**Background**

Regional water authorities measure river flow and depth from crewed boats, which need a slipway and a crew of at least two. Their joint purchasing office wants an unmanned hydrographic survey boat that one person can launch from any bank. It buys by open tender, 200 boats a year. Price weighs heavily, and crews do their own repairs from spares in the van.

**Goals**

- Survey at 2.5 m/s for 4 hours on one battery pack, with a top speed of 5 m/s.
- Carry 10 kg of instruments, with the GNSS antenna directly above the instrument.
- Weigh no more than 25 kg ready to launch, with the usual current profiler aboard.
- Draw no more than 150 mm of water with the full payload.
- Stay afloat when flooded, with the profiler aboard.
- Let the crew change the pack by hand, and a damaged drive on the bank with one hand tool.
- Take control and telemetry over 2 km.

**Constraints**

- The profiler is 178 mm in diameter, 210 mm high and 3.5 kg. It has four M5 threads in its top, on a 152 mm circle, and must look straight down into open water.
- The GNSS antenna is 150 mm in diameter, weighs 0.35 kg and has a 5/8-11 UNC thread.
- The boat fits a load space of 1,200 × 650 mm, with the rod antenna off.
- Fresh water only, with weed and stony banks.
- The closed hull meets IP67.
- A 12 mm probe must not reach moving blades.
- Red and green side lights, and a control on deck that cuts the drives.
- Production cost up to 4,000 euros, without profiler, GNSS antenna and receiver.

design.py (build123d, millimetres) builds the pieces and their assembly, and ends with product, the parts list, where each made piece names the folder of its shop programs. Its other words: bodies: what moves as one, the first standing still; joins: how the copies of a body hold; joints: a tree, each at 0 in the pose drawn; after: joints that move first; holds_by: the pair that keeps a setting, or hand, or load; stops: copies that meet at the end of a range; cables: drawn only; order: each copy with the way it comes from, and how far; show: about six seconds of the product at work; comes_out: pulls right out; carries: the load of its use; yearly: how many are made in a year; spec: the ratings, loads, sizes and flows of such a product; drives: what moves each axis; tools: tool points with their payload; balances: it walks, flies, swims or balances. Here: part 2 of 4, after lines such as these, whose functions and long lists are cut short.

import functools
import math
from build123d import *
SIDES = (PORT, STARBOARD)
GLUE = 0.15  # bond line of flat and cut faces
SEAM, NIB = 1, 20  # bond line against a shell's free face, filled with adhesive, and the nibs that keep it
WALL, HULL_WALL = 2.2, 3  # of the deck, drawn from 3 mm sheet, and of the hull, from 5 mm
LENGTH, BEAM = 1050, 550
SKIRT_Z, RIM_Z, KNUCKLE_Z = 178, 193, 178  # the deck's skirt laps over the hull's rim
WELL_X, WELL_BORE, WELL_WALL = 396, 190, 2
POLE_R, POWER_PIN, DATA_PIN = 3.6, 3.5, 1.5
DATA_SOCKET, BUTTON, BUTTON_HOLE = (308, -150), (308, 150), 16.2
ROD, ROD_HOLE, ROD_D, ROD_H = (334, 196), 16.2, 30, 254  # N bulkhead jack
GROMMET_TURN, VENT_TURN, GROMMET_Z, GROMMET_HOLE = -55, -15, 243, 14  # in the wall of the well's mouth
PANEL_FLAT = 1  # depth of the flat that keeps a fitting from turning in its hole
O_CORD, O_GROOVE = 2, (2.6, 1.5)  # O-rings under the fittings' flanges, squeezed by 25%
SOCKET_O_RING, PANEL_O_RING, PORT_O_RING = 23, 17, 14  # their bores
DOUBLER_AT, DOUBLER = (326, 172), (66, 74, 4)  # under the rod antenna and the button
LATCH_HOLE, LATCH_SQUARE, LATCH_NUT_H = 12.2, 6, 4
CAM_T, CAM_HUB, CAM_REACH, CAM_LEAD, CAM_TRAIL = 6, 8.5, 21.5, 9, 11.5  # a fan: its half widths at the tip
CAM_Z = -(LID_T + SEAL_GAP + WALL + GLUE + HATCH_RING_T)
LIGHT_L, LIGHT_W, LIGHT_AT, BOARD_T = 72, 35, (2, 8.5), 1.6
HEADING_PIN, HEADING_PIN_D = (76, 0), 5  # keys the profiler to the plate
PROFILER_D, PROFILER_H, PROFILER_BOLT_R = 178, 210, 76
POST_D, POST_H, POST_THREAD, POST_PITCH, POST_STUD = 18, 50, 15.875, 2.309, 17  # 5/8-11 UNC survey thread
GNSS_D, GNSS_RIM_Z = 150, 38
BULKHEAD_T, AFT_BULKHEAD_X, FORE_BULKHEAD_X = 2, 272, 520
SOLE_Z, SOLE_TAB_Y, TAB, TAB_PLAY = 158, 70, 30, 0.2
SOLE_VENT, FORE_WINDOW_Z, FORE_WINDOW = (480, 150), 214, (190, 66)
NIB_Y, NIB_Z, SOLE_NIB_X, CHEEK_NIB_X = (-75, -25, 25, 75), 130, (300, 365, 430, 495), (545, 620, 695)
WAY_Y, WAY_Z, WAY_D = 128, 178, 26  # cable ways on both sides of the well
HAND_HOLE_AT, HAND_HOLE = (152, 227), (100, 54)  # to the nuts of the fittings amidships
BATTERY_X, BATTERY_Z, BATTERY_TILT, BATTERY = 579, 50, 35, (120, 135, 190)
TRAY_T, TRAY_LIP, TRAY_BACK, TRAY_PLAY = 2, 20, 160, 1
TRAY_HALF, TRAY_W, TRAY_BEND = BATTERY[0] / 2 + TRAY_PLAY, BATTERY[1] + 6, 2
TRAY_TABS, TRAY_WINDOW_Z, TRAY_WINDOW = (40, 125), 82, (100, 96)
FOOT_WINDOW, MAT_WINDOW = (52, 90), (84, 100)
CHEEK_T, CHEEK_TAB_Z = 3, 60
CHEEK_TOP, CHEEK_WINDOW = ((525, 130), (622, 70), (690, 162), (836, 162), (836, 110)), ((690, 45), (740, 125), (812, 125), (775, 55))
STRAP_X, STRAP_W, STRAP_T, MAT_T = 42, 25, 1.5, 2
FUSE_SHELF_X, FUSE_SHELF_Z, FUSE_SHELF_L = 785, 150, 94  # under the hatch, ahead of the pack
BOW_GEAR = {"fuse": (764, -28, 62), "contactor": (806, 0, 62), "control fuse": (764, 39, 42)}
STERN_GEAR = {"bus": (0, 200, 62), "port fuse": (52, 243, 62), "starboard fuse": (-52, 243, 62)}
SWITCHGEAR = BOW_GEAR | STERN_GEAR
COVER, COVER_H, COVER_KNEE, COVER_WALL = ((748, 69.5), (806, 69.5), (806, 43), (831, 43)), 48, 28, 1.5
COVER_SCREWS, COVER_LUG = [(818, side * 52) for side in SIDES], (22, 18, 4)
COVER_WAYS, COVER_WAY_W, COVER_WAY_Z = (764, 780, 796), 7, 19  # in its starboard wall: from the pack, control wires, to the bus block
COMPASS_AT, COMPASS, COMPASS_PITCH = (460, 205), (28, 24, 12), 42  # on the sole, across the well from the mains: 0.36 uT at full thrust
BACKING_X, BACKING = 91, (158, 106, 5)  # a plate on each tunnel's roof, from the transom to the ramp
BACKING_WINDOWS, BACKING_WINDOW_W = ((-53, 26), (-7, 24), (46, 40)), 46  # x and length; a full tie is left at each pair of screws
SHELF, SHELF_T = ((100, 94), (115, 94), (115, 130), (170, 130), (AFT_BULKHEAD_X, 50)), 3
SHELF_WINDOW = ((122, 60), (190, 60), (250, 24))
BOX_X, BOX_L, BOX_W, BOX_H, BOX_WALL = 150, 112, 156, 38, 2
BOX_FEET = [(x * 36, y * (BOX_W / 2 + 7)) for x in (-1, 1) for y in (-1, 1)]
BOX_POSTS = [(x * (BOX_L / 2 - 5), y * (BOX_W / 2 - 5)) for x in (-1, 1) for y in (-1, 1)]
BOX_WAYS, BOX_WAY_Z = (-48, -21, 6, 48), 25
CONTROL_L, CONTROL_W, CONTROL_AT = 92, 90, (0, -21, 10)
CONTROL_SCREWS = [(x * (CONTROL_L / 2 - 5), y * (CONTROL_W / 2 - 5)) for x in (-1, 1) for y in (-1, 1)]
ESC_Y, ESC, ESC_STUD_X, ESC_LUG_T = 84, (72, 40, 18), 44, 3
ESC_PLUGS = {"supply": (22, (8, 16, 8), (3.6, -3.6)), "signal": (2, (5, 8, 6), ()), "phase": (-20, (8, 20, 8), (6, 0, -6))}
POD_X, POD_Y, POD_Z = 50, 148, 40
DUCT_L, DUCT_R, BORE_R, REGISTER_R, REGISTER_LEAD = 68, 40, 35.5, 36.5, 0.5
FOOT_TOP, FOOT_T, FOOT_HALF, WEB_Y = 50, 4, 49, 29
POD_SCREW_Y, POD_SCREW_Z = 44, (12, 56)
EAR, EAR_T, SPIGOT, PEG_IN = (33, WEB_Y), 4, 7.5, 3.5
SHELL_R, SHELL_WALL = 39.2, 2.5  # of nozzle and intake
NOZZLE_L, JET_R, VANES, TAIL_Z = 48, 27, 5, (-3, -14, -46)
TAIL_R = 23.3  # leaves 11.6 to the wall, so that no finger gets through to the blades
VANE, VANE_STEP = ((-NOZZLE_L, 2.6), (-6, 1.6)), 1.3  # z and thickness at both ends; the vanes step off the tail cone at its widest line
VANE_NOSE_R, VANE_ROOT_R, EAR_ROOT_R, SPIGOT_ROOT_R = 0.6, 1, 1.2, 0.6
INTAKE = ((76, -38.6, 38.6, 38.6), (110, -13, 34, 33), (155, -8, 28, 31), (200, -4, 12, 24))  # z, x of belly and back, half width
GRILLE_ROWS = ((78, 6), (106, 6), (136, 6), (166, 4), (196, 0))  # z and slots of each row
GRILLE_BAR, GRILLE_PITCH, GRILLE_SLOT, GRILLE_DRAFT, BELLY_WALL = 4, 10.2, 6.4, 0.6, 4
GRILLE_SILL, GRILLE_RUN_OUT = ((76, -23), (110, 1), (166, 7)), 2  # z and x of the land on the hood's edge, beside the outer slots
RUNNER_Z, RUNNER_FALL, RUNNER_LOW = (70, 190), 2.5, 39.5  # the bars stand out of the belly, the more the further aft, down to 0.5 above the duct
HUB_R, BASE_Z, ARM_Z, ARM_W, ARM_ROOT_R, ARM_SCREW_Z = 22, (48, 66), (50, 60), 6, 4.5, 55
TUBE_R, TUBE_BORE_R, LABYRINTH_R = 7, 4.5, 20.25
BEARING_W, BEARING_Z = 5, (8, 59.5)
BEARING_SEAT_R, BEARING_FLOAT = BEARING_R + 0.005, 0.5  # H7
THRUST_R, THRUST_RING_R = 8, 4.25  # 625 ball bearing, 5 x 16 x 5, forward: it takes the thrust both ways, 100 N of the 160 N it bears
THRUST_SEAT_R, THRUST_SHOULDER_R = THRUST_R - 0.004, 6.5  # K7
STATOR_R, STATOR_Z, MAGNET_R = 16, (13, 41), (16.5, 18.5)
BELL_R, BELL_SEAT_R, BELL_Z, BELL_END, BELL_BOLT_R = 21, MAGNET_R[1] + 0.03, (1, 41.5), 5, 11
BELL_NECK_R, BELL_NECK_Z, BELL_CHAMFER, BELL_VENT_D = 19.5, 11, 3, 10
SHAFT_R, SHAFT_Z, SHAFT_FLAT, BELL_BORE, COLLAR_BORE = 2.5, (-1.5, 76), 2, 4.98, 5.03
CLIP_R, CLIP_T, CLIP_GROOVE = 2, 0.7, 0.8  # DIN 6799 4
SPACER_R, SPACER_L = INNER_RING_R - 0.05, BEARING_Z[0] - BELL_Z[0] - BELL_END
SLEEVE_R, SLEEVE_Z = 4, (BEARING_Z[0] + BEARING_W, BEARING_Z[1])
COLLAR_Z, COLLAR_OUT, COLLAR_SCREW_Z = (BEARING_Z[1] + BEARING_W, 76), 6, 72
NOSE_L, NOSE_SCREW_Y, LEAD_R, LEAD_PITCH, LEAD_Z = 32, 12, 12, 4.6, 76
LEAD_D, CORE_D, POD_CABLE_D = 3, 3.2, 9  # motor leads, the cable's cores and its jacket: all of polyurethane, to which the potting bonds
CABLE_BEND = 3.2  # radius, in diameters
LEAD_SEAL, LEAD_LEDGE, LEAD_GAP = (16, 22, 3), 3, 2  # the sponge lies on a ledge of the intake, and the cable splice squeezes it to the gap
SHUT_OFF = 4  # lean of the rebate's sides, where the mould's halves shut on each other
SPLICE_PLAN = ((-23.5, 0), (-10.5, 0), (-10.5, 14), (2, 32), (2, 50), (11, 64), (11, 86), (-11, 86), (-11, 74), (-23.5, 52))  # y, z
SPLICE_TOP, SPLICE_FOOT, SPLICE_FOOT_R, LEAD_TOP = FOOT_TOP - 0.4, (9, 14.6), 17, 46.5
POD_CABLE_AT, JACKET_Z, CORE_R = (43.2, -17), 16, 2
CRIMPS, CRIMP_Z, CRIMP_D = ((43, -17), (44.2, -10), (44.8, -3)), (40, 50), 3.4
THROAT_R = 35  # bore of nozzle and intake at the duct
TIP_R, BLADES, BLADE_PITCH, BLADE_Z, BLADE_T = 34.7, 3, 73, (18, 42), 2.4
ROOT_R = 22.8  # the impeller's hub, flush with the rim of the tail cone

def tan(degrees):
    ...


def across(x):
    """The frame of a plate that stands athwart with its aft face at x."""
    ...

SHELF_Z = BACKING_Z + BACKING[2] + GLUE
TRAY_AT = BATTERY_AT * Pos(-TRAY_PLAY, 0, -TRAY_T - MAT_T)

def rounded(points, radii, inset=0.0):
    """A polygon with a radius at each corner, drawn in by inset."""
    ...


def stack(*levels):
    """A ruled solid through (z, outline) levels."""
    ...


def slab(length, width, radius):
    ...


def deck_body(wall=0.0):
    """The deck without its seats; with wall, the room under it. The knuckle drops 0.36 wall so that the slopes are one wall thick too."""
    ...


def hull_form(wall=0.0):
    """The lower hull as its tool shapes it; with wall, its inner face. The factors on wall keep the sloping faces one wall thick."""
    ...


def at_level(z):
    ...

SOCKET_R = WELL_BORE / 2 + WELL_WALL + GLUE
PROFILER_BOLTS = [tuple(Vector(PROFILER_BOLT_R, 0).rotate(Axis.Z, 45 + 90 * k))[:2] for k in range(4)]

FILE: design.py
# ================================================================ Inside the hull

def room_in(frame, gap, deck=False):
    """The room in the shells, less a bond line, on the plane of a frame; with deck, on a plane athwart and up to the deck."""
    pieces = [(hull_form(HULL_WALL + gap), -BEAM, RIM_Z + SEAM if deck else BEAM)]
    if deck:
        pieces.append((deck_body(WALL + gap), RIM_Z + SEAM, BEAM))
    with BuildSketch() as room:
        for shell, low, high in pieces:
            window = Face.make_rect(4 * LENGTH, high - low).moved(Pos(0, (low + high) / 2))
            add(window.intersect(shell.moved(frame.inverse())).faces())
    return room.sketch


def bedded(frame, upright, level=(), deck=False):
    """That room less the seam, with nibs that stand on the shells where these upright and level lines cross its edge."""
    full, drawn_back = room_in(frame, GLUE, deck), room_in(frame, SEAM, deck)
    with BuildSketch() as outline:
        for at, size in [*[((x, 0), (NIB, 2 * BEAM)) for x in upright], *[((0, y), (2 * BEAM, NIB)) for y in level]]:
            with Locations(at):
                Rectangle(*size)
        add(full, mode=Mode.INTERSECT)
        add(drawn_back)
    return outline.sketch


def gear_holes(units):
    """Their screw holes, as (y, the other coordinate)."""
    return [(y + way * pitch / 2, other) for y, other, pitch in units for way in (-1, 1)]


def bulkhead_outline(x):
    """With the cable ways, and slots for the sole's tabs: the frame locks together on the bench, and the well tube locates it."""
    outline = bedded(across(x), NIB_Y, (NIB_Z,), deck=True)
    with BuildSketch() as wall:
        add(outline)
        with Locations((WAY_Y, WAY_Z), (-WAY_Y, WAY_Z)):
            Circle(WAY_D / 2, mode=Mode.SUBTRACT)
        with Locations(*[(side * SOLE_TAB_Y, SOLE_Z + BULKHEAD_T / 2) for side in SIDES]):
            Rectangle(TAB + TAB_PLAY, BULKHEAD_T + TAB_PLAY, mode=Mode.SUBTRACT)
    return wall.sketch


def make_aft_bulkhead():
    outline = bulkhead_outline(AFT_BULKHEAD_X)
    with BuildPart() as wall:
        with BuildSketch():
            add(outline)
            with Locations(*[(side * HAND_HOLE_AT[0], HAND_HOLE_AT[1]) for side in SIDES]):
                RectangleRounded(*HAND_HOLE, 20, mode=Mode.SUBTRACT)
            with Locations(*gear_holes(STERN_GEAR.values())):
                Circle(4.5 / 2, mode=Mode.SUBTRACT)
            with Locations((0, SHELF_Z + SHELF_T / 2)):
                Rectangle(2 * TAB + TAB_PLAY, SHELF_T + TAB_PLAY, mode=Mode.SUBTRACT)
        extrude(amount=BULKHEAD_T)
    return wall.part


def make_fore_bulkhead():
    outline = bulkhead_outline(FORE_BULKHEAD_X + BULKHEAD_T / 2)
    with BuildPart() as wall:
        with BuildSketch():
            add(outline)
            with Locations((0, FORE_WINDOW_Z)):
                RectangleRounded(*FORE_WINDOW, 20, mode=Mode.SUBTRACT)
            with Locations(*[(side * (TRAY_W + CHEEK_T) / 2, CHEEK_TAB_Z) for side in SIDES]):
                Rectangle(CHEEK_T + TAB_PLAY, TAB + TAB_PLAY, mode=Mode.SUBTRACT)
            with Locations((238, 250), (-238, 250)):
                RectangleRounded(120, 120, 12, mode=Mode.SUBTRACT)  # clears the handle pockets
        extrude(amount=BULKHEAD_T)
    return wall.part


def make_sole():
    """The lid of the air chamber, sealed to hull, bulkheads and well tube; a membrane vent lets the chamber breathe."""
    outline, aft = bedded(Pos(0, 0, SOLE_Z + BULKHEAD_T / 4), SOLE_NIB_X), AFT_BULKHEAD_X + BULKHEAD_T
    with BuildPart() as sole:
        with BuildSketch():
            add(outline)
            with Locations(((aft + FORE_BULKHEAD_X) / 2, 0)):
                Rectangle(FORE_BULKHEAD_X - aft, BEAM, mode=Mode.INTERSECT)
                with GridLocations(1, 2 * SOLE_TAB_Y, 1, 2):
                    Rectangle(FORE_BULKHEAD_X - aft + 2 * BULKHEAD_T, TAB)
            with Locations((WELL_X, 0)):
                Circle(SOCKET_R, mode=Mode.SUBTRACT)
            with Locations(SOLE_VENT):
                Circle(GROMMET_HOLE / 2, mode=Mode.SUBTRACT)
            with Locations(COMPASS_AT):
                with GridLocations(1, COMPASS_PITCH, 1, 2):
                    Circle(4.5 / 2, mode=Mode.SUBTRACT)
        extrude(amount=BULKHEAD_T)
    return sole.part


def make_cheek():
    """A side of the battery's cradle, and a stringer of the bottom; tray and fuse shelf are tabbed through it."""
    outline, aft = bedded(Plane.XZ.offset(TRAY_W / 2 + CHEEK_T).location, CHEEK_NIB_X), FORE_BULKHEAD_X + BULKHEAD_T
    with BuildPart() as cheek:
        with BuildSketch():
            Polygon((aft, -10), (CHEEK_TOP[-1][0] - 70, -10), *CHEEK_TOP[::-1], (aft, CHEEK_TOP[0][1]), align=None)
            add(outline, mode=Mode.INTERSECT)
            add(rounded(CHEEK_WINDOW, 10), mode=Mode.SUBTRACT)
            with Locations((aft, CHEEK_TAB_Z)):
                Rectangle(2 * BULKHEAD_T, TAB)
            with Locations((FUSE_SHELF_X, FUSE_SHELF_Z - SHELF_T / 2)):
                Rectangle(2 * TAB + TAB_PLAY, SHELF_T + TAB_PLAY, mode=Mode.SUBTRACT)
            with Locations(Pos(TRAY_AT.position.X, TRAY_AT.position.Z) * Rot(0, 0, -BATTERY_TILT)):
                with Locations((0, TRAY_T / 2)):
                    Rectangle(TAB + TAB_PLAY, TRAY_T + TAB_PLAY, mode=Mode.SUBTRACT)
                with Locations(*[(TRAY_HALF + TRAY_T / 2, z) for z in TRAY_TABS]):
                    Rectangle(TRAY_T + TAB_PLAY, TAB + TAB_PLAY, mode=Mode.SUBTRACT)
        extrude(amount=CHEEK_T)
    return cheek.part


def make_fuse_shelf():
    with BuildPart() as shelf:
        with BuildSketch():
            Rectangle(FUSE_SHELF_L, TRAY_W)
            Rectangle(2 * TAB, TRAY_W + 2 * CHEEK_T)
            with Locations(*[(x - FUSE_SHELF_X, y) for y, x in gear_holes((y, x, pitch) for x, y, pitch in BOW_GEAR.values())]):
                Circle(4.5 / 2, mode=Mode.SUBTRACT)
            with Locations(*[(x - FUSE_SHELF_X, y) for x, y in COVER_SCREWS]):
                Circle(4.5 / 2, mode=Mode.SUBTRACT)
        extrude(amount=SHELF_T)
    return shelf.part


def make_switchgear_cover():
    """Keeps buckles, tools, fingers and drips off the live studs under the hatch; it comes off with a key only."""
    corners = [(x - FUSE_SHELF_X, side * y) for side in SIDES for x, y in COVER[::side]]
    (aft, half), (length, width, thick) = corners[0], COVER_LUG
    lean = Plane(Pos(aft, 0, COVER_KNEE) * Rot(0, 90 + BATTERY_TILT, 0))
    with BuildPart() as cover:
        for wall, mode in ((0, Mode.ADD), (COVER_WALL, Mode.SUBTRACT)):
            with BuildPart(mode=mode):
                extrude(rounded(corners, 3, wall), COVER_H - wall)
                split(bisect_by=lean.offset(wall))
        with BuildSketch():
            with Locations((corners[2][0] - COVER_WALL, corners[2][1] - COVER_WALL)):
                RectangleRounded(length, width, 3 + COVER_WALL, align=Align.MIN)
            mirror(about=Plane.XZ)
            with Locations(*[(x - FUSE_SHELF_X, y) for x, y in COVER_SCREWS]):
                Circle(4.5 / 2, mode=Mode.SUBTRACT)
        extrude(amount=thick)
        with BuildSketch(Plane.XZ.offset(half)):
            with Locations(*[(x - FUSE_SHELF_X, 0) for x in COVER_WAYS]):
                SlotCenterToCenter(2 * COVER_WAY_Z, COVER_WAY_W, rotation=90)
        extrude(amount=-COVER_WALL, mode=Mode.SUBTRACT)
    return cover.part


def foot_openings():
    """Notches that keep the straps in place, and a window between them."""
    with BuildSketch() as notches:
        RectangleRounded(*FOOT_WINDOW, 10)
        with Locations((TRAY_PLAY, 0)):
            with GridLocations(2 * STRAP_X, BATTERY[1] + 20, 2, 2):
                RectangleRounded(STRAP_W + 2, 20, 1)
    return notches.sketch


def make_battery_tray():
    """A foot with a lip, and a long back that the pack slides down and leans on; the back and six tabs take a ramming."""
    with BuildPart() as tray:
        with BuildSketch(Plane.XZ):
            for half, z, radius, mode in ((TRAY_HALF + TRAY_T, 0, TRAY_BEND + TRAY_T, Mode.ADD), (TRAY_HALF, TRAY_T, TRAY_BEND, Mode.SUBTRACT)):
                with Locations((0, z)):
                    RectangleRounded(2 * half, 2 * TRAY_BACK, radius, align=(Align.CENTER, Align.MIN), mode=mode)
            for x, z in ((-TRAY_HALF, TRAY_LIP), (TRAY_HALF, TRAY_BACK)):
                with Locations((x, z)):
                    Rectangle(2 * TRAY_HALF, 2 * TRAY_BACK, align=(Align.CENTER, Align.MIN), mode=Mode.SUBTRACT)
        extrude(amount=TRAY_W / 2, both=True)
        with BuildSketch():
            Rectangle(TAB, TRAY_W + 2 * CHEEK_T)
        with BuildSketch(Plane.YZ.offset(TRAY_HALF)):
            with Locations(*[(0, z) for z in TRAY_TABS]):
                Rectangle(TRAY_W + 2 * CHEEK_T, TAB)
        extrude(amount=TRAY_T)
        with BuildSketch(Plane.YZ.offset(TRAY_HALF)):
            with Locations((0, TRAY_WINDOW_Z)):
                RectangleRounded(*TRAY_WINDOW, 15)
        extrude(amount=TRAY_T, mode=Mode.SUBTRACT)
        extrude(foot_openings(), TRAY_T, mode=Mode.SUBTRACT)
    return tray.part


def make_battery_mat():
    with BuildPart() as mat:
        with BuildSketch():
            RectangleRounded(BATTERY[0] - 4, BATTERY[1] - 2, 5)
            RectangleRounded(*MAT_WINDOW, 10, mode=Mode.SUBTRACT)
        extrude(amount=MAT_T)
    return mat.part


def backing_outline():
    with BuildSketch() as outline:
        RectangleRounded(*BACKING[:2], 6)
        for x, length in BACKING_WINDOWS:
            with Locations((x, 0)):
                RectangleRounded(length, BACKING_WINDOW_W, 6, mode=Mode.SUBTRACT)
        with Locations(*[(POD_X + z - BACKING_X, side * POD_SCREW_Y) for side in SIDES for z in POD_SCREW_Z]):
            Circle(4.5 / 2, mode=Mode.SUBTRACT)
    return outline.sketch


def make_backing_plate():
    """Of the hull's own plastic; it spans a tunnel's roof from wall to wall, and blind nuts on it take the pod's screws."""
    with BuildPart() as plate:
        extrude(backing_outline(), BACKING[2])
    return plate.part


def make_plate_bedding():
    """Bonds the backing plate and seals the screw holes; it stays elastic, so a knock does not crack it."""
    with BuildPart() as bedding:
        extrude(backing_outline(), SEAM)
    return bedding.part


def make_doubler():
    """Bonded under the deck: it spreads a knock on the rod antenna."""
    with BuildPart() as doubler:
        with BuildSketch():
            RectangleRounded(*DOUBLER[:2], 10)
            for (x, y), d in ((ROD, ROD_HOLE), (BUTTON, BUTTON_HOLE)):
                with Locations((x - DOUBLER_AT[0], y - DOUBLER_AT[1])):
                    Circle(d / 2 + 0.2, mode=Mode.SUBTRACT)
        extrude(amount=DOUBLER[2])
    return doubler.part


def make_shelf():
    """Carries the control box, and ties both backing plates to the aft bulkhead."""
    with BuildPart() as shelf:
        with BuildSketch():
            side = [(x - BOX_X, y) for x, y in (*SHELF, (AFT_BULKHEAD_X, TAB), (AFT_BULKHEAD_X + BULKHEAD_T, TAB))]
            Polygon(*[(x, -y) for x, y in side], *side[::-1], align=None)
            add(rounded([(x - BOX_X, way * y) for way in SIDES for x, y in SHELF_WINDOW[::way]], 10), mode=Mode.SUBTRACT)
            with Locations(*BOX_FEET):
                Circle(4.5 / 2, mode=Mode.SUBTRACT)
        extrude(amount=SHELF_T)
    return shelf.part


def make_control_box():
    bottom = (Align.CENTER, Align.CENTER, Align.MIN)
    board_posts = [(CONTROL_AT[0] + x, CONTROL_AT[1] + y) for x, y in CONTROL_SCREWS]
    with BuildPart() as box:
        with BuildSketch():
            RectangleRounded(BOX_L, BOX_W, 5)
        extrude(amount=BOX_H)
        with BuildSketch(Plane.XY.offset(BOX_WALL)):
            RectangleRounded(BOX_L - 2 * BOX_WALL, BOX_W - 2 * BOX_WALL, 3)
            with Locations(*BOX_POSTS):
                Circle(4.5, mode=Mode.SUBTRACT)
        extrude(amount=BOX_H, mode=Mode.SUBTRACT)
        with BuildSketch():
            with Locations(*[(x, y - math.copysign(1, y)) for x, y in BOX_FEET]):
                RectangleRounded(16, 15, 2)
            with Locations(*BOX_FEET):
                Circle(4.5 / 2, mode=Mode.SUBTRACT)
        extrude(amount=3)
        with Locations(*board_posts):
            Cylinder(3.5, CONTROL_AT[2], align=bottom)
        with Locations(*[(x, y, 1) for x, y in board_posts], *[(x, y, BOX_H - 9) for x, y in BOX_POSTS]):
            Cylinder(2.3 / 2, 12, align=bottom, mode=Mode.SUBTRACT)
        with Locations(*[(BOX_L / 2, y, BOX_WAY_Z) for y in BOX_WAYS]):
            Cylinder(GROMMET_HOLE / 2, 8, rotation=(0, 90, 0), mode=Mode.SUBTRACT)
    return box.part


def make_box_lid():
    with BuildPart() as lid:
        with BuildSketch():
            RectangleRounded(BOX_L, BOX_W, 5)
            with Locations(*BOX_POSTS):
                Circle(3.2 / 2, mode=Mode.SUBTRACT)
        extrude(amount=BOX_WALL)
    return lid.part


def make_control_board():
    with BuildPart() as board:
        with BuildSketch():
            RectangleRounded(CONTROL_L, CONTROL_W, 3)
            with Locations(*CONTROL_SCREWS):
                Circle(3.2 / 2, mode=Mode.SUBTRACT)
        extrude(amount=BOARD_T)
    return board.part


# ================================================================ Jet pod

def turned(*points):
    """A solid of revolution about z through (radius, z) points."""
    with BuildPart() as piece:
        with BuildSketch(Plane.XZ):
            with BuildLine():
                Polyline(*points, close=True)
            make_face()
        revolve(axis=Axis.Z)
    return piece.part


EARS = [(EAR[0], side * EAR[1]) for side in SIDES]
ARM_SCREWS = [Rot(0, 0, 90 * k) * Pos(DUCT_R, 0, ARM_SCREW_Z) * Rot(0, 90, 0) for k in range(4)]
BELL_BOLTS = [tuple(Vector(BELL_BOLT_R, 0).rotate(Axis.Z, 120 * k))[:2] for k in range(3)]
BELL_VENTS = [(-x, -y) for x, y in BELL_BOLTS]
# Set screws in the belly of the duct peg the spigots of nozzle and intake, opposite their lugs.
PEGS = [Pos(-DUCT_R, 0, z) * Rot(0, -90, 0) for z in (PEG_IN, DUCT_L - PEG_IN)]
LEADS = [(LEAD_R, k * LEAD_PITCH) for k in (-1, 0, 1)]


def duct_section(bore):
    """The extrusion: a ring on two feet, with a screw port in each leg and a cable channel between them."""
    with BuildSketch() as section:
        Circle(DUCT_R)
        for side in SIDES:
            with Locations((FOOT_TOP, side * WEB_Y)):
                Rectangle(30, FOOT_T, align=(Align.MAX, Align.CENTER))
            with Locations((FOOT_TOP - FOOT_T / 2, side * (FOOT_HALF + WEB_Y) / 2)):
                Rectangle(FOOT_T, FOOT_HALF - WEB_Y)
        with Locations(*EARS):
            Circle(4.5)
        Circle(bore, mode=Mode.SUBTRACT)
    return section.sketch


def make_duct():
    with BuildPart() as duct:
        extrude(duct_section(BORE_R), DUCT_L)
        for z0, z1 in ((0, SPIGOT + 0.5), (ARM_Z[0], DUCT_L)):
            with Locations((0, 0, (z0 + z1) / 2)):
                Cylinder(REGISTER_R, z1 - z0, mode=Mode.SUBTRACT)
        mouths = duct.edges().filter_by(GeomType.CIRCLE).filter_by(lambda e: abs(e.radius - REGISTER_R) < 0.01).group_by(Axis.Z)
        chamfer(mouths[0] + mouths[-1], REGISTER_LEAD)
        with Locations(*[(x, y, z) for x, y in EARS for z in (0, DUCT_L)]):
            Cylinder(3 / 2, 2 * 8, mode=Mode.SUBTRACT)  # tapped M3
            Cylinder(2.5 / 2, 2 * 10, mode=Mode.SUBTRACT)
        with Locations(*[(FOOT_TOP, side * POD_SCREW_Y, z) for side in SIDES for z in POD_SCREW_Z]):
            Cylinder(4.5 / 2, 12, rotation=(0, 90, 0), mode=Mode.SUBTRACT)
        with Locations(*ARM_SCREWS):
            CounterSinkHole(3.4 / 2, 6.8 / 2, 6, 90)
        with Locations(*PEGS):
            Hole(3 / 2, 6)  # tapped M3
    return duct.part


def base_profile():
    """Outside of the stator base, from the bearing tube's end forward."""
    (aft, fore), tip = BASE_Z, REGISTER_R - 0.025
    return [(TUBE_R - 0.5, BEARING_Z[0]), (TUBE_R - 0.02, BEARING_Z[0] + 0.5), (TUBE_R - 0.02, STATOR_Z[1]), (8.5, STATOR_Z[1]), (8.5, aft - 3),
            (LABYRINTH_R, aft - 3),
            (LABYRINTH_R, aft), (HUB_R, aft), (BORE_R - 0.5, ARM_Z[0]), (tip - 0.3, ARM_Z[0]), (tip, ARM_Z[0] + 0.3), (tip, ARM_Z[1]), (HUB_R, fore)]


def arm_gaps():
    """The four water passages between the arms."""
    with BuildSketch() as gaps:
        Circle(DUCT_R + 8)
        Circle(HUB_R, mode=Mode.SUBTRACT)
        with PolarLocations(0, 2, angular_range=180):
            Rectangle(200, ARM_W, mode=Mode.SUBTRACT)
        fillet(gaps.vertices(), ARM_ROOT_R)
    return gaps.sketch


def base_seats():
    """The front and the aft bearing seat, each from its mouth inward; the front shoulder touches the outer ring only."""
    (aft, fore), end, floor = BEARING_Z, BASE_Z[1], BEARING_Z[0] + BEARING_W + BEARING_FLOAT
    return ([(THRUST_SEAT_R + 0.3, end), (THRUST_SEAT_R, end - 0.3), (THRUST_SEAT_R, fore), (THRUST_SHOULDER_R, fore),
             (THRUST_SHOULDER_R, fore - 0.5), (TUBE_BORE_R, fore - 0.5)],
            [(BEARING_SEAT_R + 0.3, aft), (BEARING_SEAT_R, aft + 0.3), (BEARING_SEAT_R, floor), (TUBE_BORE_R, floor)])

def make_stator_base():
    front, aft = base_seats()
    with BuildPart() as base:
        add(turned(*base_profile(), *front, *aft[::-1]))
        extrude(arm_gaps(), 100, mode=Mode.SUBTRACT)
        with Locations(*[(x, y, BASE_Z[1]) for x, y in LEADS]):
            Cylinder(LEAD_D / 2 + 0.2, 2 * 22, mode=Mode.SUBTRACT)
        with Locations(*[(0, side * NOSE_SCREW_Y, BASE_Z[1]) for side in SIDES]):
            Cylinder(3 / 2, 2 * 8, mode=Mode.SUBTRACT)  # tapped M3
            Cylinder(2.5 / 2, 2 * 10, mode=Mode.SUBTRACT)
        with Locations(*[place * Pos(0, 0, REGISTER_R - DUCT_R) for place in ARM_SCREWS]):
            Cylinder(3 / 2, 2 * 8, mode=Mode.SUBTRACT)  # tapped M3
            Cylinder(2.5 / 2, 2 * 10, mode=Mode.SUBTRACT)
    return base.part


NOSE_STRAIGHT, NOSE_HOLLOW, NOSE_NOTCH, NOSE_SEAT = NOSE_L - HUB_R, 12, (15, 17), 14
NOSE_SPIGOT_R, NOSE_SPIGOT, NOTCH_ROOT = THRUST_R - 0.05, BASE_Z[1] - COLLAR_Z[0], THRUST_R + NOSE_NOTCH[0] / 2 + 0.2


def make_nose_cone():
    """Also the thrust bearing's cap: its spigot enters the seat and holds the outer ring against the forward thrust."""
    with BuildPart() as nose:
        with BuildSketch(Plane.XZ):
            with BuildLine():
                Polyline((0, NOSE_L), (0, NOSE_HOLLOW), (THRUST_SHOULDER_R, NOSE_HOLLOW), (THRUST_SHOULDER_R, -NOSE_SPIGOT),
                         (NOSE_SPIGOT_R - 0.3, -NOSE_SPIGOT), (NOSE_SPIGOT_R, 0.3 - NOSE_SPIGOT), (NOSE_SPIGOT_R, 0), (HUB_R, 0),
                         (HUB_R, NOSE_STRAIGHT))
                CenterArc((0, NOSE_STRAIGHT), HUB_R, 0, 90)
            make_face()
        revolve(axis=Axis.Z)
        with BuildSketch():
            with Locations((HUB_R, 0)):
                SlotCenterToCenter(2 * (HUB_R - NOTCH_ROOT), NOSE_NOTCH[0])  # way out for the motor's leads
        extrude(amount=NOSE_NOTCH[1], mode=Mode.SUBTRACT)
        with Locations(*[(0, side * NOSE_SCREW_Y, NOSE_L) for side in SIDES]):
            CounterBoreHole(3.4 / 2, 6.5 / 2, NOSE_L - NOSE_SEAT)
    return nose.part


def make_rotor_spacer():
    """Carries the forward thrust from the bell to the aft bearing's inner ring, which hands it on to the sleeve."""
    with BuildPart() as spacer:
        with BuildSketch():
            Circle(SPACER_R)
            Circle(SHAFT_R + 0.05, mode=Mode.SUBTRACT)
        extrude(amount=SPACER_L)
    return spacer.part


def sleeve_profile():
    z0, z1 = SLEEVE_Z
    return [(SPACER_R, z0), (SPACER_R, z0 + 1.5), (SLEEVE_R, z0 + 2.5), (SLEEVE_R, z1)]


def make_bearing_sleeve():
    """Between the inner rings: it carries the forward thrust past the small bearing to the large one."""
    return turned((SHAFT_R + 0.05, SLEEVE_Z[0]), *sleeve_profile(), (SHAFT_R + 0.05, SLEEVE_Z[1]))


def make_shaft():
    with BuildPart() as shaft:
        with BuildSketch(Plane.XY.offset(SHAFT_Z[0])):
            Circle(SHAFT_R)
        extrude(amount=SHAFT_Z[1] - SHAFT_Z[0])
        chamfer(shaft.edges().filter_by(GeomType.CIRCLE), 0.4)
        with BuildSketch(Plane.XY.offset(BELL_Z[0])):
            Circle(SHAFT_R + 1)
            Circle(CLIP_R, mode=Mode.SUBTRACT)
        extrude(amount=-CLIP_GROOVE, mode=Mode.SUBTRACT)  # its clip holds the bell against reverse thrust
        with Locations((SHAFT_FLAT, 0, COLLAR_SCREW_Z)):
            Box(2, 6, 5, align=(Align.MIN, Align.CENTER, Align.CENTER), mode=Mode.SUBTRACT)  # flat for the set screw
    return shaft.part


def collar_profile():
    """Its nose bears on the inner ring of the front bearing, and takes the reverse thrust."""
    z0, z1 = COLLAR_Z
    return [(SLEEVE_R, z0), (SLEEVE_R, z0 + 2), (COLLAR_OUT - 0.3, z0 + 2), (COLLAR_OUT, z0 + 2.3), (COLLAR_OUT, z1 - 0.3), (COLLAR_OUT - 0.3, z1)]


def make_shaft_collar():
    with BuildPart() as collar:
        add(turned((COLLAR_BORE / 2, COLLAR_Z[0]), *collar_profile(), (COLLAR_BORE / 2, COLLAR_Z[1])))
        with Locations((COLLAR_OUT, 0, COLLAR_SCREW_Z)):
            Cylinder(3 / 2, 2 * COLLAR_OUT, rotation=(0, 90, 0), mode=Mode.SUBTRACT)  # tapped M3
    return collar.part


def bell_profile():
    """Outside of the bell, from its closed end: thick behind the magnets, and necked where it carries no flux."""
    z0, z1 = BELL_Z
    return [(BELL_NECK_R - BELL_CHAMFER, z0), (BELL_NECK_R, z0 + BELL_CHAMFER), (BELL_NECK_R, BELL_NECK_Z),
            (BELL_R, BELL_NECK_Z + BELL_R - BELL_NECK_R), (BELL_R, z1)]


def make_rotor_bell():
    """Magnetic stainless steel: it closes the magnets' flux and carries the impeller."""
    (z0, z1), floor, seat = BELL_Z, BELL_Z[0] + BELL_END, BELL_SEAT_R
    with BuildPart() as bell:
        add(turned((BELL_BORE / 2, z0), *bell_profile(), (seat + 0.3, z1), (seat, z1 - 0.3), (seat, STATOR_Z[0]),
                   (seat - 0.5, STATOR_Z[0]), (seat - 0.5, floor), (BELL_BORE / 2, floor)))
        with Locations(*[(x, y, z0) for x, y in BELL_BOLTS]):
            Cylinder(3 / 2, 2 * BELL_END, mode=Mode.SUBTRACT)  # tapped M3
        with Locations(*[(x, y, z0) for x, y in BELL_VENTS]):
            Cylinder(BELL_VENT_D / 2, 2 * BELL_END, mode=Mode.SUBTRACT)  # water flushes the motor
    return bell.part


def impeller(way):
    """Three helical blades on a hub that fits over the rotor bell; way 1 is right-handed."""
    z0, end = BELL_Z[0], BASE_Z[0] - 1
    height, half = BLADE_Z[1] - BLADE_Z[0], 180 * BLADE_T / BLADE_PITCH
    twist = 360 * height / BLADE_PITCH
    with BuildSketch() as root:
        with BuildLine():
            inner, outer = CenterArc((0, 0), ROOT_R - 1, -half, 2 * half), CenterArc((0, 0), TIP_R, -half, 2 * half)
            Line(inner @ 0, outer @ 0)
            Line(inner @ 1, outer @ 1)
        make_face()
    blade = Solid.extrude_linear_with_rotation(root.sketch.face(), (0, 0, 0), (0, 0, height), way * twist)
    blade &= Solid.make_cylinder(TIP_R + 1, height, angle=twist + half).rotate(Axis.Z, min(0, way * twist) - half / 2)  # leaves a land on both edges
    with BuildPart() as wheel:
        add(turned((5.5, z0 - 3), (ROOT_R, z0 - 3), (ROOT_R, end - 3), (ROOT_R - 0.3, end), (BELL_R + 0.6, end), (BELL_R + 0.25, end - 0.5),
                   (BELL_R + 0.25, z0), (5.5, z0)))
        with Locations((0, 0, BLADE_Z[0])):
            with PolarLocations(0, BLADES, start_angle=30 * way):
                add(blade)
        with Locations(*BELL_BOLTS):
            Cylinder(3.4 / 2, 10, mode=Mode.SUBTRACT)
        with Locations(*BELL_VENTS):
            Cylinder(5 / 2, 10, mode=Mode.SUBTRACT)
    return wheel.part


def make_port_impeller():
    return impeller(-1)


def make_starboard_impeller():
    return impeller(1)


def drafted_slot(length, *levels):
    """A slot with that length between its centres, through (z, width) levels."""
    with BuildPart() as slot:
        for z, width in levels:
            with BuildSketch(Plane.XY.offset(z)):
                SlotCenterToCenter(length, width)
        loft(ruled=True)
    return slot.part


def ears(z0, z1):
    """Two lugs for the screws, drafted from z0 toward z1."""
    with BuildPart() as lugs:
        for x, y in EARS:
            with Locations(Pos(0.93 * x, 0.93 * y) * Rot(0, 0, math.degrees(math.atan2(y, x)))):
                add(drafted_slot(0.14 * math.hypot(x, y), (z0, 9), (z1, 8.8)))
        with Locations((0, 0, z0)):
            Cylinder(THROAT_R + 2, 2 * EAR_T, mode=Mode.SUBTRACT)
    return lugs.part


def spigot(z, way):
    """Locates a moulding in the duct's register, from its inner rim at the tip to its shoulder at z."""
    outer, tip = REGISTER_R - 0.1, z + way * SPIGOT
    return [(THROAT_R + 0.13, tip), (outer - 0.5, tip), (outer - 0.12, tip - way * 0.4), (outer, z), (SHELL_R, z)]


def jet_room():
    """The cone from a step round the tail's widest line to the outlet: the vanes end on it, and the mould parts along it."""
    return turned((0, TAIL_Z[1]), (TAIL_R + VANE_STEP, TAIL_Z[1]), (JET_R, -NOZZLE_L), (0, -NOZZLE_L))


def nozzle_moulding():
    """Narrows the jet; its vanes take the swirl out and carry the tail cone."""
    (front, widest, tip), lean, throat = TAIL_Z, (-tan(1), -1), (THROAT_R - 0.1, -12)
    rim, tail_rim = spigot(0, 1), (HUB_R + 0.8, front)
    with BuildPart(mode=Mode.PRIVATE) as vane:
        with BuildSketch(Plane.YZ) as blade:
            Polygon(*[(side * thick / 2, z) for side in SIDES for z, thick in VANE[::side]], align=None)
            fillet(blade.vertices().group_by(Axis.Y)[-1], VANE_NOSE_R)
        extrude(amount=DUCT_R)
        add(turned((HUB_R - 1, 0), (THROAT_R + 1, 0), (THROAT_R + 0.5, -24), (JET_R + 1, -NOZZLE_L), (HUB_R - 1, -NOZZLE_L)), mode=Mode.INTERSECT)
    with BuildPart() as nozzle:
        with BuildSketch(Plane.YZ) as section:
            with BuildLine():
                Polyline(throat, *rim)
                TangentArc((SHELL_R, 0), (JET_R + SHELL_WALL, -NOZZLE_L), tangent=lean)
                TangentArc(throat, (JET_R, -NOZZLE_L), tangent=Vector(throat) - Vector(rim[0]))
                Line((JET_R, -NOZZLE_L), (JET_R + SHELL_WALL, -NOZZLE_L))
            make_face()
            fillet(section.vertices().sort_by_distance(Vector(rim[-2]))[0], SPIGOT_ROOT_R)
            with BuildLine():
                Polyline((TAIL_R, widest), tail_rim, (0, front), (0, -NOZZLE_L), (HUB_R, -NOZZLE_L))
                TangentArc((TAIL_R, widest), (HUB_R, -NOZZLE_L), tangent=Vector(TAIL_R, widest) - Vector(tail_rim))
            make_face()
        revolve(axis=Axis.Z)
        with PolarLocations(0, VANES):
            add(vane.part)
        fillet(nozzle.edges(Select.NEW).filter_by(at_level(-NOZZLE_L), reverse=True), VANE_ROOT_R)
        add(jet_room(), mode=Mode.SUBTRACT)
        for radius, end, flat, mouth, mode in ((TAIL_R, tip, 6, [(0, widest)], Mode.ADD),
                                               (TAIL_R - SHELL_WALL, tip + SHELL_WALL, 4.5, [(HUB_R - 1, front), (0, front)], Mode.SUBTRACT)):
            with BuildSketch(Plane.YZ):
                with BuildLine():
                    TangentArc((radius, widest), (flat, end), tangent=lean)
                    Polyline((radius, widest), *mouth, (0, end), (flat, end))
                make_face()
            revolve(axis=Axis.Z, mode=mode)
        add(ears(0, -EAR_T))
        fillet(nozzle.edges(Select.NEW).filter_by(at_level(0), reverse=True), EAR_ROOT_R)
        with Locations(*EARS):
            Cylinder(3.4 / 2, 2 * EAR_T, mode=Mode.SUBTRACT)
    return nozzle.part


def make_nozzle():
    with BuildPart() as nozzle:
        add(nozzle_moulding())
        with Locations(PEGS[0]):
            Hole(3.2 / 2, 7)
    return nozzle.part


def intake_cone(wall=0.0):
    """The scoop's outer form; with wall, the room in it."""
    def section(z, belly, back, half):
        if wall and z > GRILLE_ROWS[0][0]:
            belly += BELLY_WALL - wall
        plane = Plane(((belly + back) / 2, 0, min(z, INTAKE[-1][0] - wall)), x_dir=(0, 1, 0))
        wide, high = half - wall, (back - belly) / 2 - wall
        if wide == high:
            return Wire.make_circle(min(wide, THROAT_R - 0.2) if wall else wide, plane)
        return Wire.make_ellipse(wide, high, plane)

    rim = Wire.make_circle(THROAT_R if wall else SHELL_R, Plane((0, 0, DUCT_L), x_dir=(0, 1, 0)))
    return Solid.make_loft([rim, *[section(*row) for row in INTAKE]], ruled=True)


def lead_notch():
    """The way for the splice's foot, open aft so that the intake comes off, and a rebate round it that rides up under the seal."""
    length, width, thick = LEAD_SEAL
    half, aft, end = width / 2 - LEAD_LEDGE, DUCT_L - SPIGOT - 1, DUCT_L + length - LEAD_LEDGE
    with BuildPart() as notch:
        with BuildSketch(Plane.YZ.offset(THROAT_R - 8)) as side:
            Polygon((-half - 0.2, aft), (half + 0.2, aft), (half, end), (-half, end), align=None)
            fillet(side.vertices().group_by(Axis.Y)[-1], 1)
        extrude(amount=14)
        for z, gap in ((-1, thick + 0.3), (2, LEAD_GAP), (length + 0.2, LEAD_GAP)):
            ledge, lean = DUCT_R - gap - 0.1 + z * tan(1), (length - z) * tan(SHUT_OFF)
            with BuildSketch(Plane((ledge, 0, DUCT_L + z))):
                RectangleRounded(DUCT_R + LEAD_GAP + lean - ledge, width + 0.5 + 2 * lean, 1, align=(Align.MIN, Align.CENTER))
        loft(ruled=True)
    return notch.part


def make_lead_seal():
    """Lies round the splice's foot and covers the intake's notch, so that the pump draws no air there."""
    with BuildPart() as seal:
        with BuildSketch():
            RectangleRounded(*LEAD_SEAL[:2], 1)
            with Locations((LEAD_Z + SPLICE_FOOT[0] / 2 - DUCT_L - LEAD_SEAL[0] / 2, 0)):
                RectangleRounded(2 * LEAD_SEAL[0], SPLICE_FOOT[1], 3, align=(Align.MAX, Align.CENTER), mode=Mode.SUBTRACT)
        extrude(amount=LEAD_SEAL[2])
    return seal.part


def grille_row(count, z0, z1):
    """The places of a row of slots or bars, with z upward."""
    return [Pos(0, (k - (count - 1) / 2) * GRILLE_PITCH, (z0 + z1) / 2) * Rot(0, 90, 0) for k in range(count)]


def grille_slots(grow=0.0):
    """The slots in the scoop's belly, drafted for a core that draws downward. The outer ones run out sideways under the sill,
    so that the hood ends on a land and not in a feather edge. With grow, the bars are that much fuller on each side."""
    with BuildPart() as under_sill:
        with BuildSketch(Plane.XZ):
            Polygon((-DUCT_R - 1, GRILLE_SILL[0][0]), *[(x, z) for z, x in GRILLE_SILL], (-DUCT_R - 1, GRILLE_SILL[-1][0]), align=None)
        extrude(amount=DUCT_R, both=True)
    with BuildPart() as slots:
        for (z0, count), (z1, _) in zip(GRILLE_ROWS, GRILLE_ROWS[1:]):
            places = grille_row(count, z0, z1 - GRILLE_BAR)
            slot = stack(*[(x, slab(z1 - z0 - GRILLE_BAR, GRILLE_SLOT, 2)(-x * tan(GRILLE_DRAFT), grow)) for x in (-DUCT_R, 8)])
            with Locations(*places):
                add(slot)
            if z1 <= GRILLE_SILL[-1][0]:
                add([slot.moved(place * Pos(0, side * GRILLE_RUN_OUT)) & under_sill.part for side, place in zip(SIDES, (places[-1], places[0]))])
    return slots.part


def grille_runners(grow=0.0):
    """Deep ribs under the bars: stones and weed slide along them, clear of the cross bars, and on to the duct.
    A bar of the lowest row bears 400 N from below and 130 N from the side."""
    bar = slab(RUNNER_Z[1] - RUNNER_Z[0], GRILLE_PITCH - GRILLE_SLOT, 1.2)
    with BuildPart() as runners:
        with Locations(*grille_row(GRILLE_ROWS[0][1] - 1, *RUNNER_Z)):
            add(stack(*[(x, bar(x * tan(GRILLE_DRAFT) + grow, 0)) for x in (-RUNNER_LOW, 8)]))
        add(intake_cone().rotate(Axis((0, 0, INTAKE[-1][0]), (0, 1, 0)), RUNNER_FALL).moved(Pos(-grow, 0)), mode=Mode.INTERSECT)
    return runners.part


def intake_shell():
    """The scoop before its slots: hood, runners, spigot, lugs, and a rim round the notch."""
    length, width, _ = LEAD_SEAL
    with BuildPart() as intake:
        add(intake_cone())
        add(grille_runners())
        add(turned((THROAT_R, DUCT_L), *spigot(DUCT_L, -1)[:-1]))
        add(ears(DUCT_L, DUCT_L + EAR_T))
        with Locations((THROAT_R, 0)):
            add(stack(*[(DUCT_L + z, slab(2 * (DUCT_R - THROAT_R) - 0.4, width + 4 + 2 * (length - z) * tan(SHUT_OFF), 1)(-z * tan(1), 0))
                        for z in (0, length + 2)]))
        add([intake_cone(SHELL_WALL), lead_notch()], mode=Mode.SUBTRACT)
        with Locations(*[(x, y, DUCT_L) for x, y in EARS]):
            Cylinder(3.4 / 2, 2 * EAR_T, mode=Mode.SUBTRACT)
    return intake.part


def intake_moulding():
    """A scoop that is shut above and draws from under the boat, through a grille  that keeps weed and fingers out."""
    slots = grille_slots()
    with BuildPart() as intake:
        add(intake_shell())
        add(slots, mode=Mode.SUBTRACT)
    return intake.part


def make_intake():
    with BuildPart() as intake:
        add(intake_moulding())
        with Locations(PEGS[1]):
            Hole(3.2 / 2, 7)
    return intake.part


# ================================================================ Bought parts

UP = (Align.CENTER, Align.CENTER, Align.MIN)
DOWN = (Align.CENTER, Align.CENTER, Align.MAX)
KEY = {3: 2.5, 4: 3, 5: 4, 6: 5}  # hexagon keys of cap screws


def screw(d, length, head, key, top):
    """A screw with this half section of head, from its rim up to top."""
    tip = 0.12 * d
    with BuildPart() as piece:
        add(turned((0, -length), (d / 2 - tip, -length), (d / 2, tip - length), *head, (0, top)))
        with BuildSketch(Plane.XY.offset(top)):
            RegularPolygon(key / 2, 6, major_radius=False)
        extrude(amount=-0.4 * d, mode=Mode.SUBTRACT)
    return piece.part


def make_cap_screw(d, length):
    r = {3: 2.75, 4: 3.5, 5: 4.25}[d]
    return screw(d, length, [(d / 2, 0), (r, 0), (r, 0.9 * d), (0.9 * r, d)], KEY[d], d)


def make_button_screw(d, length):
    r, high = 0.95 * d, 0.55 * d
    return screw(d, length, [(d / 2, 0), (r, 0), (r, 0.15 * high), (0.9 * r, 0.4 * high), (0.7 * r, 0.8 * high), (0.42 * r, high)], KEY[d] * 0.8,
                 high)


def make_countersunk_screw(d, length):
    return screw(d, length, [(d / 2, -0.62 * d), (1.12 * d, 0)], KEY[d] * 0.8, 0)


def make_tapping_screw(d, length):
    with BuildPart() as piece:
        add(turned((0, -length), (d / 4, -length), (d / 2, 1 - length), (d / 2, 0), (2.8, 0), (2.8, 1.1), (1.6, 2.3), (0, 2.3)))
        with Locations((0, 0, 2.3)):
            with PolarLocations(0, 2, angular_range=180):
                Box(2.8, 0.7, 2.4, mode=Mode.SUBTRACT)
    return piece.part


def make_set_screw(d, length):
    return screw(d, length, [(d / 2, 0)], d / 2, 0)


def ring(outer, inner, z0, z1):
    with BuildPart() as piece:
        with BuildSketch(Plane.XY.offset(z0)):
            Circle(outer / 2)
            Circle(inner / 2, mode=Mode.SUBTRACT)
        extrude(amount=z1 - z0)
    return piece.part


def make_nut(d, flats, high):
    with BuildPart() as nut:
        with BuildSketch():
            RegularPolygon(flats / 2, 6, major_radius=False)
            Circle(d / 2, mode=Mode.SUBTRACT)
        extrude(amount=high)
    return nut.part


def make_bonding_nut(d, deep):
    """A blind nut on a flange that is glued down: it needs no spanner, and no water gets past its thread."""
    r = d / 2
    return turned((r, 0), (r + 4, 0), (r + 4, -1.2), (r + 1.5, -1.2), (r + 1.5, -deep - 1.5), (0, -deep - 1.5), (0, -deep), (r, -deep))


def make_bonding_stud():
    """An M5 stud welded to a plate that is glued down."""
    with BuildPart() as stud:
        add(block(32, 15, 1.2).moved(Pos(0, 0, -1.2)))
        Cylinder(5 / 2, 25, align=UP)
    return stud.part


def make_e_clip():
    with BuildPart() as clip:
        with BuildSketch():
            Circle(9 / 2)
            Circle(CLIP_R, mode=Mode.SUBTRACT)
            Rectangle(5, 3.34, align=(Align.MIN, Align.CENTER), mode=Mode.SUBTRACT)
        extrude(amount=CLIP_T)
    return clip.part


def make_o_ring(bore):
    with BuildPart() as o_ring:
        Torus((bore + O_CORD) / 2, O_CORD / 2)
    return o_ring.part


def fitting(body, d, o_ring):
    """A panel fitting: a flat on its thread, and a groove for the O-ring under its flange."""
    width, deep = O_GROOVE
    with BuildPart() as piece:
        add(body)
        add(ring(o_ring + O_CORD + width, o_ring + O_CORD - width, 0, deep), mode=Mode.SUBTRACT)
        with Locations((PANEL_FLAT - d / 2, 0, 0)):
            Box(5, d, 40, align=(Align.MAX, Align.CENTER, Align.MAX), mode=Mode.SUBTRACT)
    return piece.part


def make_wing_nut():
    with BuildPart() as nut:
        Cone(5, 4, 6.5, align=UP)
        with BuildSketch(Plane.XZ):
            Polygon((-4, 2.3), (4, 2.3), (9.8, 6.5), (12.5, 11.5), (8.5, 13), (3.5, 6.5), (-3.5, 6.5), (-8.5, 13), (-12.5, 11.5), (-9.8, 6.5),
                    align=None)
        extrude(amount=1, both=True)
        Cylinder(2.5, 30, mode=Mode.SUBTRACT)
    return nut.part


def fluted(shape, radius, z0, z1, count=12):
    """A ring with finger flutes round it."""
    with BuildPart() as grip:
        add(shape)
        with Locations((0, 0, z0)):
            with PolarLocations(radius + 0.7, count):
                Cylinder(1.3, z1 - z0, align=UP, mode=Mode.SUBTRACT)
    return grip.part


def make_latch_housing():
    with BuildPart() as housing:
        add(fitting(turned((4.05, CAM_Z + 0.1), (6, CAM_Z + 0.1), (6, 0), (11.5, 0), (11.5, 3), (4.05, 3)), 12, PANEL_O_RING))
        with BuildSketch(Plane.XY.offset(1.4)):
            Circle(7.5)
            with Locations((-1, -1)):
                Rectangle(9, 9, align=Align.MIN, mode=Mode.INTERSECT)  # the quarter turn
        extrude(amount=2, mode=Mode.SUBTRACT)
    return housing.part


def make_latch_wing():
    with BuildPart() as wing:
        add(turned((0, CAM_Z), (4, CAM_Z), (4, 3.05), (12, 3.05), (15, 5), (15, 6), (9, 7.5), (0, 8)))
        with BuildSketch(Plane.XZ) as grip:
            Polygon((-14, 5.5), (14, 5.5), (11, 16), (-11, 16), align=None)
            fillet(grip.vertices().group_by(Axis.Y)[-1], 3)
        extrude(amount=2.5, both=True)
        with Locations((3, 0, 1.6)):
            Box(4, 2, 1.5, align=(Align.MIN, Align.CENTER, Align.MIN))
        with Locations((0, 0, CAM_Z)):
            Box(LATCH_SQUARE, LATCH_SQUARE, CAM_T - 0.1, align=DOWN)
            Cylinder(4 / 2, 2 * 8, mode=Mode.SUBTRACT)
    return wing.part


POLES, DATA_POLES = ([Rot(0, 0, 360 * (k + 0.5) / count) * Pos(POLE_R, 0) for k in range(count)] for count in (3, 4))


def make_socket(poles, pin, key):
    """SP21 panel socket: flange and coupling thread above the deck, threaded body below; the key's width tells power from data."""
    with BuildPart() as socket:
        body = turned((0, -18), (9, -18), (9, -10), (10.5, -10), (10.5, 0), (14.5, 0), (14.5, 3), (11, 3), (11, 12), (8, 12), (8, 2), (0, 2))
        add(fitting(body, 21, SOCKET_O_RING))
        with Locations((8, 0, 2)):
            Box(3, key, 10, align=UP)
        with Locations(*poles):
            Cylinder(pin / 2, 40, mode=Mode.SUBTRACT)
    return socket.part


def make_socket_nut():
    return fluted(ring(27.5, 21, 0, 4), 13.75, 0, 4)


def make_plug_body():
    with BuildPart() as body:
        add(turned((0, 2.2), (7.9, 2.2), (7.9, 12), (10.5, 12), (10.5, 24), (9, 36), (9, 58), (0, 58)))
        with Locations((8, 0, 2)):
            Box(3.4, 2.3, 10, align=UP, mode=Mode.SUBTRACT)
        with Locations(*POLES):
            Cylinder(POWER_PIN / 2 + 0.6, 60, align=UP, mode=Mode.SUBTRACT)
    return body.part


def rod(d, z0, z1):
    return turned((0, z0), (d / 2, z0), (d / 2, z1), (0, z1))


def make_plug_contact():
    r = POWER_PIN / 2
    return turned((r, 2.2), (r + 0.6, 2.2), (r + 0.6, 58), (0, 58), (0, 11), (r, 11))


def make_plug_ring():
    return fluted(turned((11, 4), (13, 4), (13.3, 6), (13.3, 18), (12, 23), (10.55, 23), (10.55, 12.1), (11, 12.1)), 13.3, 4, 23)


def make_plug_nut():
    return fluted(turned((9, 43), (11, 43), (11.5, 45), (11.5, 58), (9.5, 62), (4.6, 62), (4.6, 58), (9, 58)), 11.5, 43, 62, 8)


def make_socket_cap():
    return fluted(turned((11, 0), (13, 0), (13, 9), (11.5, 11), (5, 11), (4, 9.6), (0, 9.6), (0, 8.5), (11, 8.5)), 13, 0, 11)


def make_jack(d, o_ring, stub, high):
    """A coaxial bulkhead jack."""
    flange = o_ring / 2 + 3
    return fitting(turned((0, -16), (3, -16), (3, -10), (d / 2, -10), (d / 2, 0), (flange, 0), (flange, 3), (stub / 2, 3), (stub / 2, high),
                          (0, high)), d, o_ring)


def make_jack_cap():
    return fluted(turned((5.55, 12), (8, 12), (8.5, 13), (8.5, 20), (7.5, 22), (0, 22), (0, 19), (5.55, 19)), 8.5, 12, 22)


def make_rod_antenna():
    r, neck = ROD_D / 2, ROD_H - 30
    with BuildPart() as rod:
        add(turned((8, 3), (r - 1, 3), (r - 0.5, 4), (r - 0.5, neck - 12), (r, neck - 12), (r, neck), (r - 2.5, ROD_H - 2), (r - 4.5, ROD_H),
                   (0, ROD_H), (0, 16), (8, 16)))
        with BuildSketch(Plane.XZ):
            with Locations((0, ROD_H - 15)):
                RectangleRounded(13, 19, 4)
        extrude(amount=r, both=True, mode=Mode.SUBTRACT)
    return rod.part


def make_button():
    return fitting(turned((0, -30), (7, -30), (7, -12), (8, -12), (8, 0), (11.5, 0), (11.5, 2), (9, 4), (7, 4), (6.5, 3.5), (6, 4.5), (0, 5)),
                   16, PANEL_O_RING)


def make_grommet(hole, wall, bores=(), barb=1.3):
    """For a hole in a wall, with (x, y, diameter) bores."""
    r, lip = hole / 2, hole / 2 + 1.3
    with BuildPart() as grommet:
        add(turned((0, -2), (lip, -2), (lip, -0.3), (r, -0.3), (r, wall), (r + barb, wall), (r - 0.5, wall + 2), (0, wall + 2)))
        for x, y, d in bores:
            with Locations((x, y)):
                Cylinder(d / 2, 20, mode=Mode.SUBTRACT)
    return grommet.part


def make_gnss_base():
    r = GNSS_D / 2
    with BuildPart() as base:
        add(turned((POST_THREAD / 2, 0), (11, 0), (14, 14), (19, 22), (38, 25), (r - 6, GNSS_RIM_Z - 10), (r, GNSS_RIM_Z - 6), (r, GNSS_RIM_Z),
                   (0, GNSS_RIM_Z),
                   (0, POST_STUD + 2), (POST_THREAD / 2, POST_STUD + 2)))
        with Locations((-25, 0, 8)):
            Cylinder(5.5, 20, align=UP)  # TNC jack
    return base.part


def make_gnss_dome():
    r = GNSS_D / 2 - 1.5
    with BuildPart() as dome:
        with BuildSketch(Plane.XZ):
            with BuildLine():
                Polyline((0, 23), (0, 0), (r, 0), (r - 1, 5))
                Spline((r - 1, 5), (r - 20, 13), (25, 21), (0, 23), tangents=((-1, 0.8), (-1, 0)))
            make_face()
        revolve(axis=Axis.Z)
    return dome.part


def make_profiler():
    """Four-beam acoustic current profiler with a centre sounder; its top is at z = 0."""
    r, h = PROFILER_D / 2, PROFILER_H
    with BuildPart() as profiler:
        add(turned((0, -h), (20, -h), (r - 4, 23 - h), (r, 26 - h), (r, 48 - h), (r - 6, 54 - h), (r - 6, -30), (r, -26), (r, -2), (r - 2, 0),
                   (0, 0)))
        with Locations(*[Rot(0, 0, 90 * k) * Pos(52, 0, 11.5 - h) * Rot(0, -20, 0) for k in range(4)]):
            Cylinder(30, 6)
        with Locations((0, 0, -h)):
            Cylinder(17, 1)
        with Locations((42, -18, 0)):
            Cylinder(8, 10, align=UP)
        with Locations(HEADING_PIN):
            Cylinder(HEADING_PIN_D / 2, 6, align=UP)
        with Locations(*PROFILER_BOLTS):
            Cylinder(5 / 2, 2 * 11, mode=Mode.SUBTRACT)
    return profiler.part


def block(length, width, high, radius=3):
    with BuildPart() as piece:
        with BuildSketch():
            RectangleRounded(length, width, radius)
        extrude(amount=high)
    return piece.part


BATTERY_SOCKET, BATTERY_POLES, BATTERY_PIN, XT90 = (-19, -45), (6, -6), 4.5, (11, 22, 10)
BATTERY_GRIP_X, BATTERY_GRIP = 12, (16, 116, 36)


def make_battery():
    """In a hard case, with the socket and a carrying handle on its top."""
    wide, long, high = BATTERY_GRIP
    with BuildPart() as pack:
        Box(*BATTERY, align=UP)
        fillet(pack.edges(), 5)
        with Locations((*BATTERY_SOCKET, BATTERY[2])):
            Box(*XT90, align=DOWN, mode=Mode.SUBTRACT)
        with BuildSketch(Plane.YZ.offset(BATTERY_GRIP_X)):
            with Locations((0, BATTERY[2])):
                RectangleRounded(long, 2 * high, 18)
                RectangleRounded(long - 16, 2 * high - 16, 10, mode=Mode.SUBTRACT)
        extrude(amount=wide / 2, both=True)
    return pack.part


def make_plug(socket, grip, poles, pin):
    """A keyed plug, a friction fit in its socket, with a grip that stands out of it."""
    length, width, deep = socket
    with BuildPart() as plug:
        Box(length + 0.04, width + 0.04, deep, align=DOWN)
        Box(length + 2, width + 2, grip, align=UP)
        for y in poles:
            with Locations((0, y)):
                Cylinder(pin / 2, 40, mode=Mode.SUBTRACT)
    return plug.part


def make_strap():
    w, h = BATTERY[1], BATTERY[2] + TRAY_T + MAT_T
    with BuildPart() as strap:
        with BuildSketch(Plane.YZ):
            RectangleRounded(w + 2 * STRAP_T, h + 2 * STRAP_T, STRAP_T + 0.1)
            with Locations((30, h / 2 + 2.5)):
                RectangleRounded(34, 5, 1)  # buckle
            Rectangle(w, h, mode=Mode.SUBTRACT)
        extrude(amount=STRAP_W / 2, both=True)
    return strap.part


def footed(pitch, body, studs=()):
    """A unit on a foot with two screw holes, with its terminal studs."""
    with BuildPart() as unit:
        add(block(pitch + 14, min(body[1], 24), 4))
        add(block(*body))
        for x, y in studs:
            with Locations((x, y, body[2])):
                Cylinder(4, 6, align=UP)
        with GridLocations(pitch, 1, 2, 1):
            Cylinder(4.5 / 2, 10, mode=Mode.SUBTRACT)
    return unit.part


def make_fuse_holder():
    return footed(SWITCHGEAR["fuse"][2], (48, 24, 16), [(-15, 0), (15, 0)])


def make_control_fuse():
    return footed(SWITCHGEAR["control fuse"][2], (28, 16, 16), [(-8, 0), (8, 0)])


def make_contactor():
    return footed(SWITCHGEAR["contactor"][2], (46, 42, 34), [(-13, 10), (13, 10)])


def make_bus_block():
    return footed(SWITCHGEAR["bus"][2], (48, 40, 14), [(x, y) for x in (-16, 0, 16) for y in (-11, 11)])


def make_heading_sensor():
    return footed(COMPASS_PITCH, COMPASS)


def make_speed_controller():
    """On a base plate with two lugs; its three sockets face down."""
    with BuildPart() as esc:
        Box(*ESC, align=DOWN)
        fillet(esc.edges().group_by(Axis.Z)[0], 2)
        with BuildSketch():
            RectangleRounded(2 * ESC_STUD_X + 12, ESC[1], 5)
            with GridLocations(2 * ESC_STUD_X, 1, 2, 1):
                Circle(4.5 / 2, mode=Mode.SUBTRACT)
        extrude(amount=-ESC_LUG_T)
        for x, socket, _ in ESC_PLUGS.values():
            with Locations((x, 0, -ESC[2])):
                Box(*socket, align=UP, mode=Mode.SUBTRACT)
    return esc.part


def make_stator():
    """Twelve wound teeth under a coat of epoxy."""
    z0, z1 = STATOR_Z
    with BuildPart() as stator:
        add(ring(2 * STATOR_R, 2 * TUBE_R, z0, z1))
        with Locations((0, 0, z0)):
            with PolarLocations(STATOR_R, 12, start_angle=15):
                Box(3, 1.6, z1 - z0, align=UP, mode=Mode.SUBTRACT)
        with Locations((0, 0, z0 - 3)):
            with PolarLocations(12, 12):
                Box(5, 4.4, z1 - z0 + 6, align=UP)
    return stator.part


def make_magnet_ring():
    z0, z1 = STATOR_Z
    with BuildPart() as magnets:
        add(ring(2 * MAGNET_R[1], 2 * MAGNET_R[0], z0, z1))
        with Locations((0, 0, z0)):
            with PolarLocations(MAGNET_R[0], 14):
                Box(2, 1, z1 - z0, align=UP, mode=Mode.SUBTRACT)
    return magnets.part


CORES = [Vector(POD_CABLE_AT) + Vector(0, CORE_R).rotate(Axis.Z, turn) for turn in (120, 240, 0)]
CORE_WAYS = [[(core.X, core.Y, JACKET_Z), (core.X, core.Y, JACKET_Z + 5), (*crimp, CRIMP_Z[0] - 5), (*crimp, CRIMP_Z[0])]
             for core, crimp in zip(CORES, CRIMPS)]
LEAD_WAYS = [[(*lead, STATOR_Z[1] + 3), (*lead, LEAD_Z), (LEAD_TOP, lead[1], LEAD_Z), (*crimp, CRIMP_Z[1] + 3.5), (*crimp, CRIMP_Z[1])]
             for lead, crimp in zip(LEADS, CRIMPS)]


def wire(d, corners):
    with BuildPart() as piece:
        with BuildLine():
            FilletPolyline(*corners, radius=CABLE_BEND * d)
        with BuildSketch(Plane(corners[0])):
            Circle(d / 2)
        sweep()
    return piece.part


def make_splice():
    """Polyurethane, poured in a soft mould on the duct, between its feet. It bonds to 50 mm of each lead and 40 mm of jacket and core,
    all roughened and primed; its foot carries the leads across the inflow, into the nose cone's notch."""
    with BuildPart() as splice:
        with BuildSketch(Plane.YZ.offset(SPLICE_TOP)):
            add(rounded(SPLICE_PLAN, 2))
        extrude(amount=-SPLICE_TOP)
        Cylinder(DUCT_R, DUCT_L, align=UP, mode=Mode.SUBTRACT)
        with Locations((0, 0, DUCT_L - GLUE)):
            Box(2 * DUCT_R, 2 * DUCT_R, DUCT_L, align=UP, mode=Mode.SUBTRACT)
        with BuildSketch(Plane.YZ.offset(SPLICE_FOOT_R)):
            with Locations((0, LEAD_Z)):
                RectangleRounded(*SPLICE_FOOT[::-1], 3)
        extrude(amount=DUCT_R - SPLICE_FOOT_R)
        with Locations(POD_CABLE_AT):
            Cylinder(POD_CABLE_D / 2, JACKET_Z, align=UP, mode=Mode.SUBTRACT)
        with Locations(*CRIMPS):
            add(rod(CRIMP_D, *CRIMP_Z), mode=Mode.SUBTRACT)
        for d, ways in ((CORE_D, CORE_WAYS), (LEAD_D, LEAD_WAYS)):
            add([wire(d, corners) for corners in ways], mode=Mode.SUBTRACT)
    return splice.part


# ================================================================ Places

FLIP = Rot(180, 0, 0)
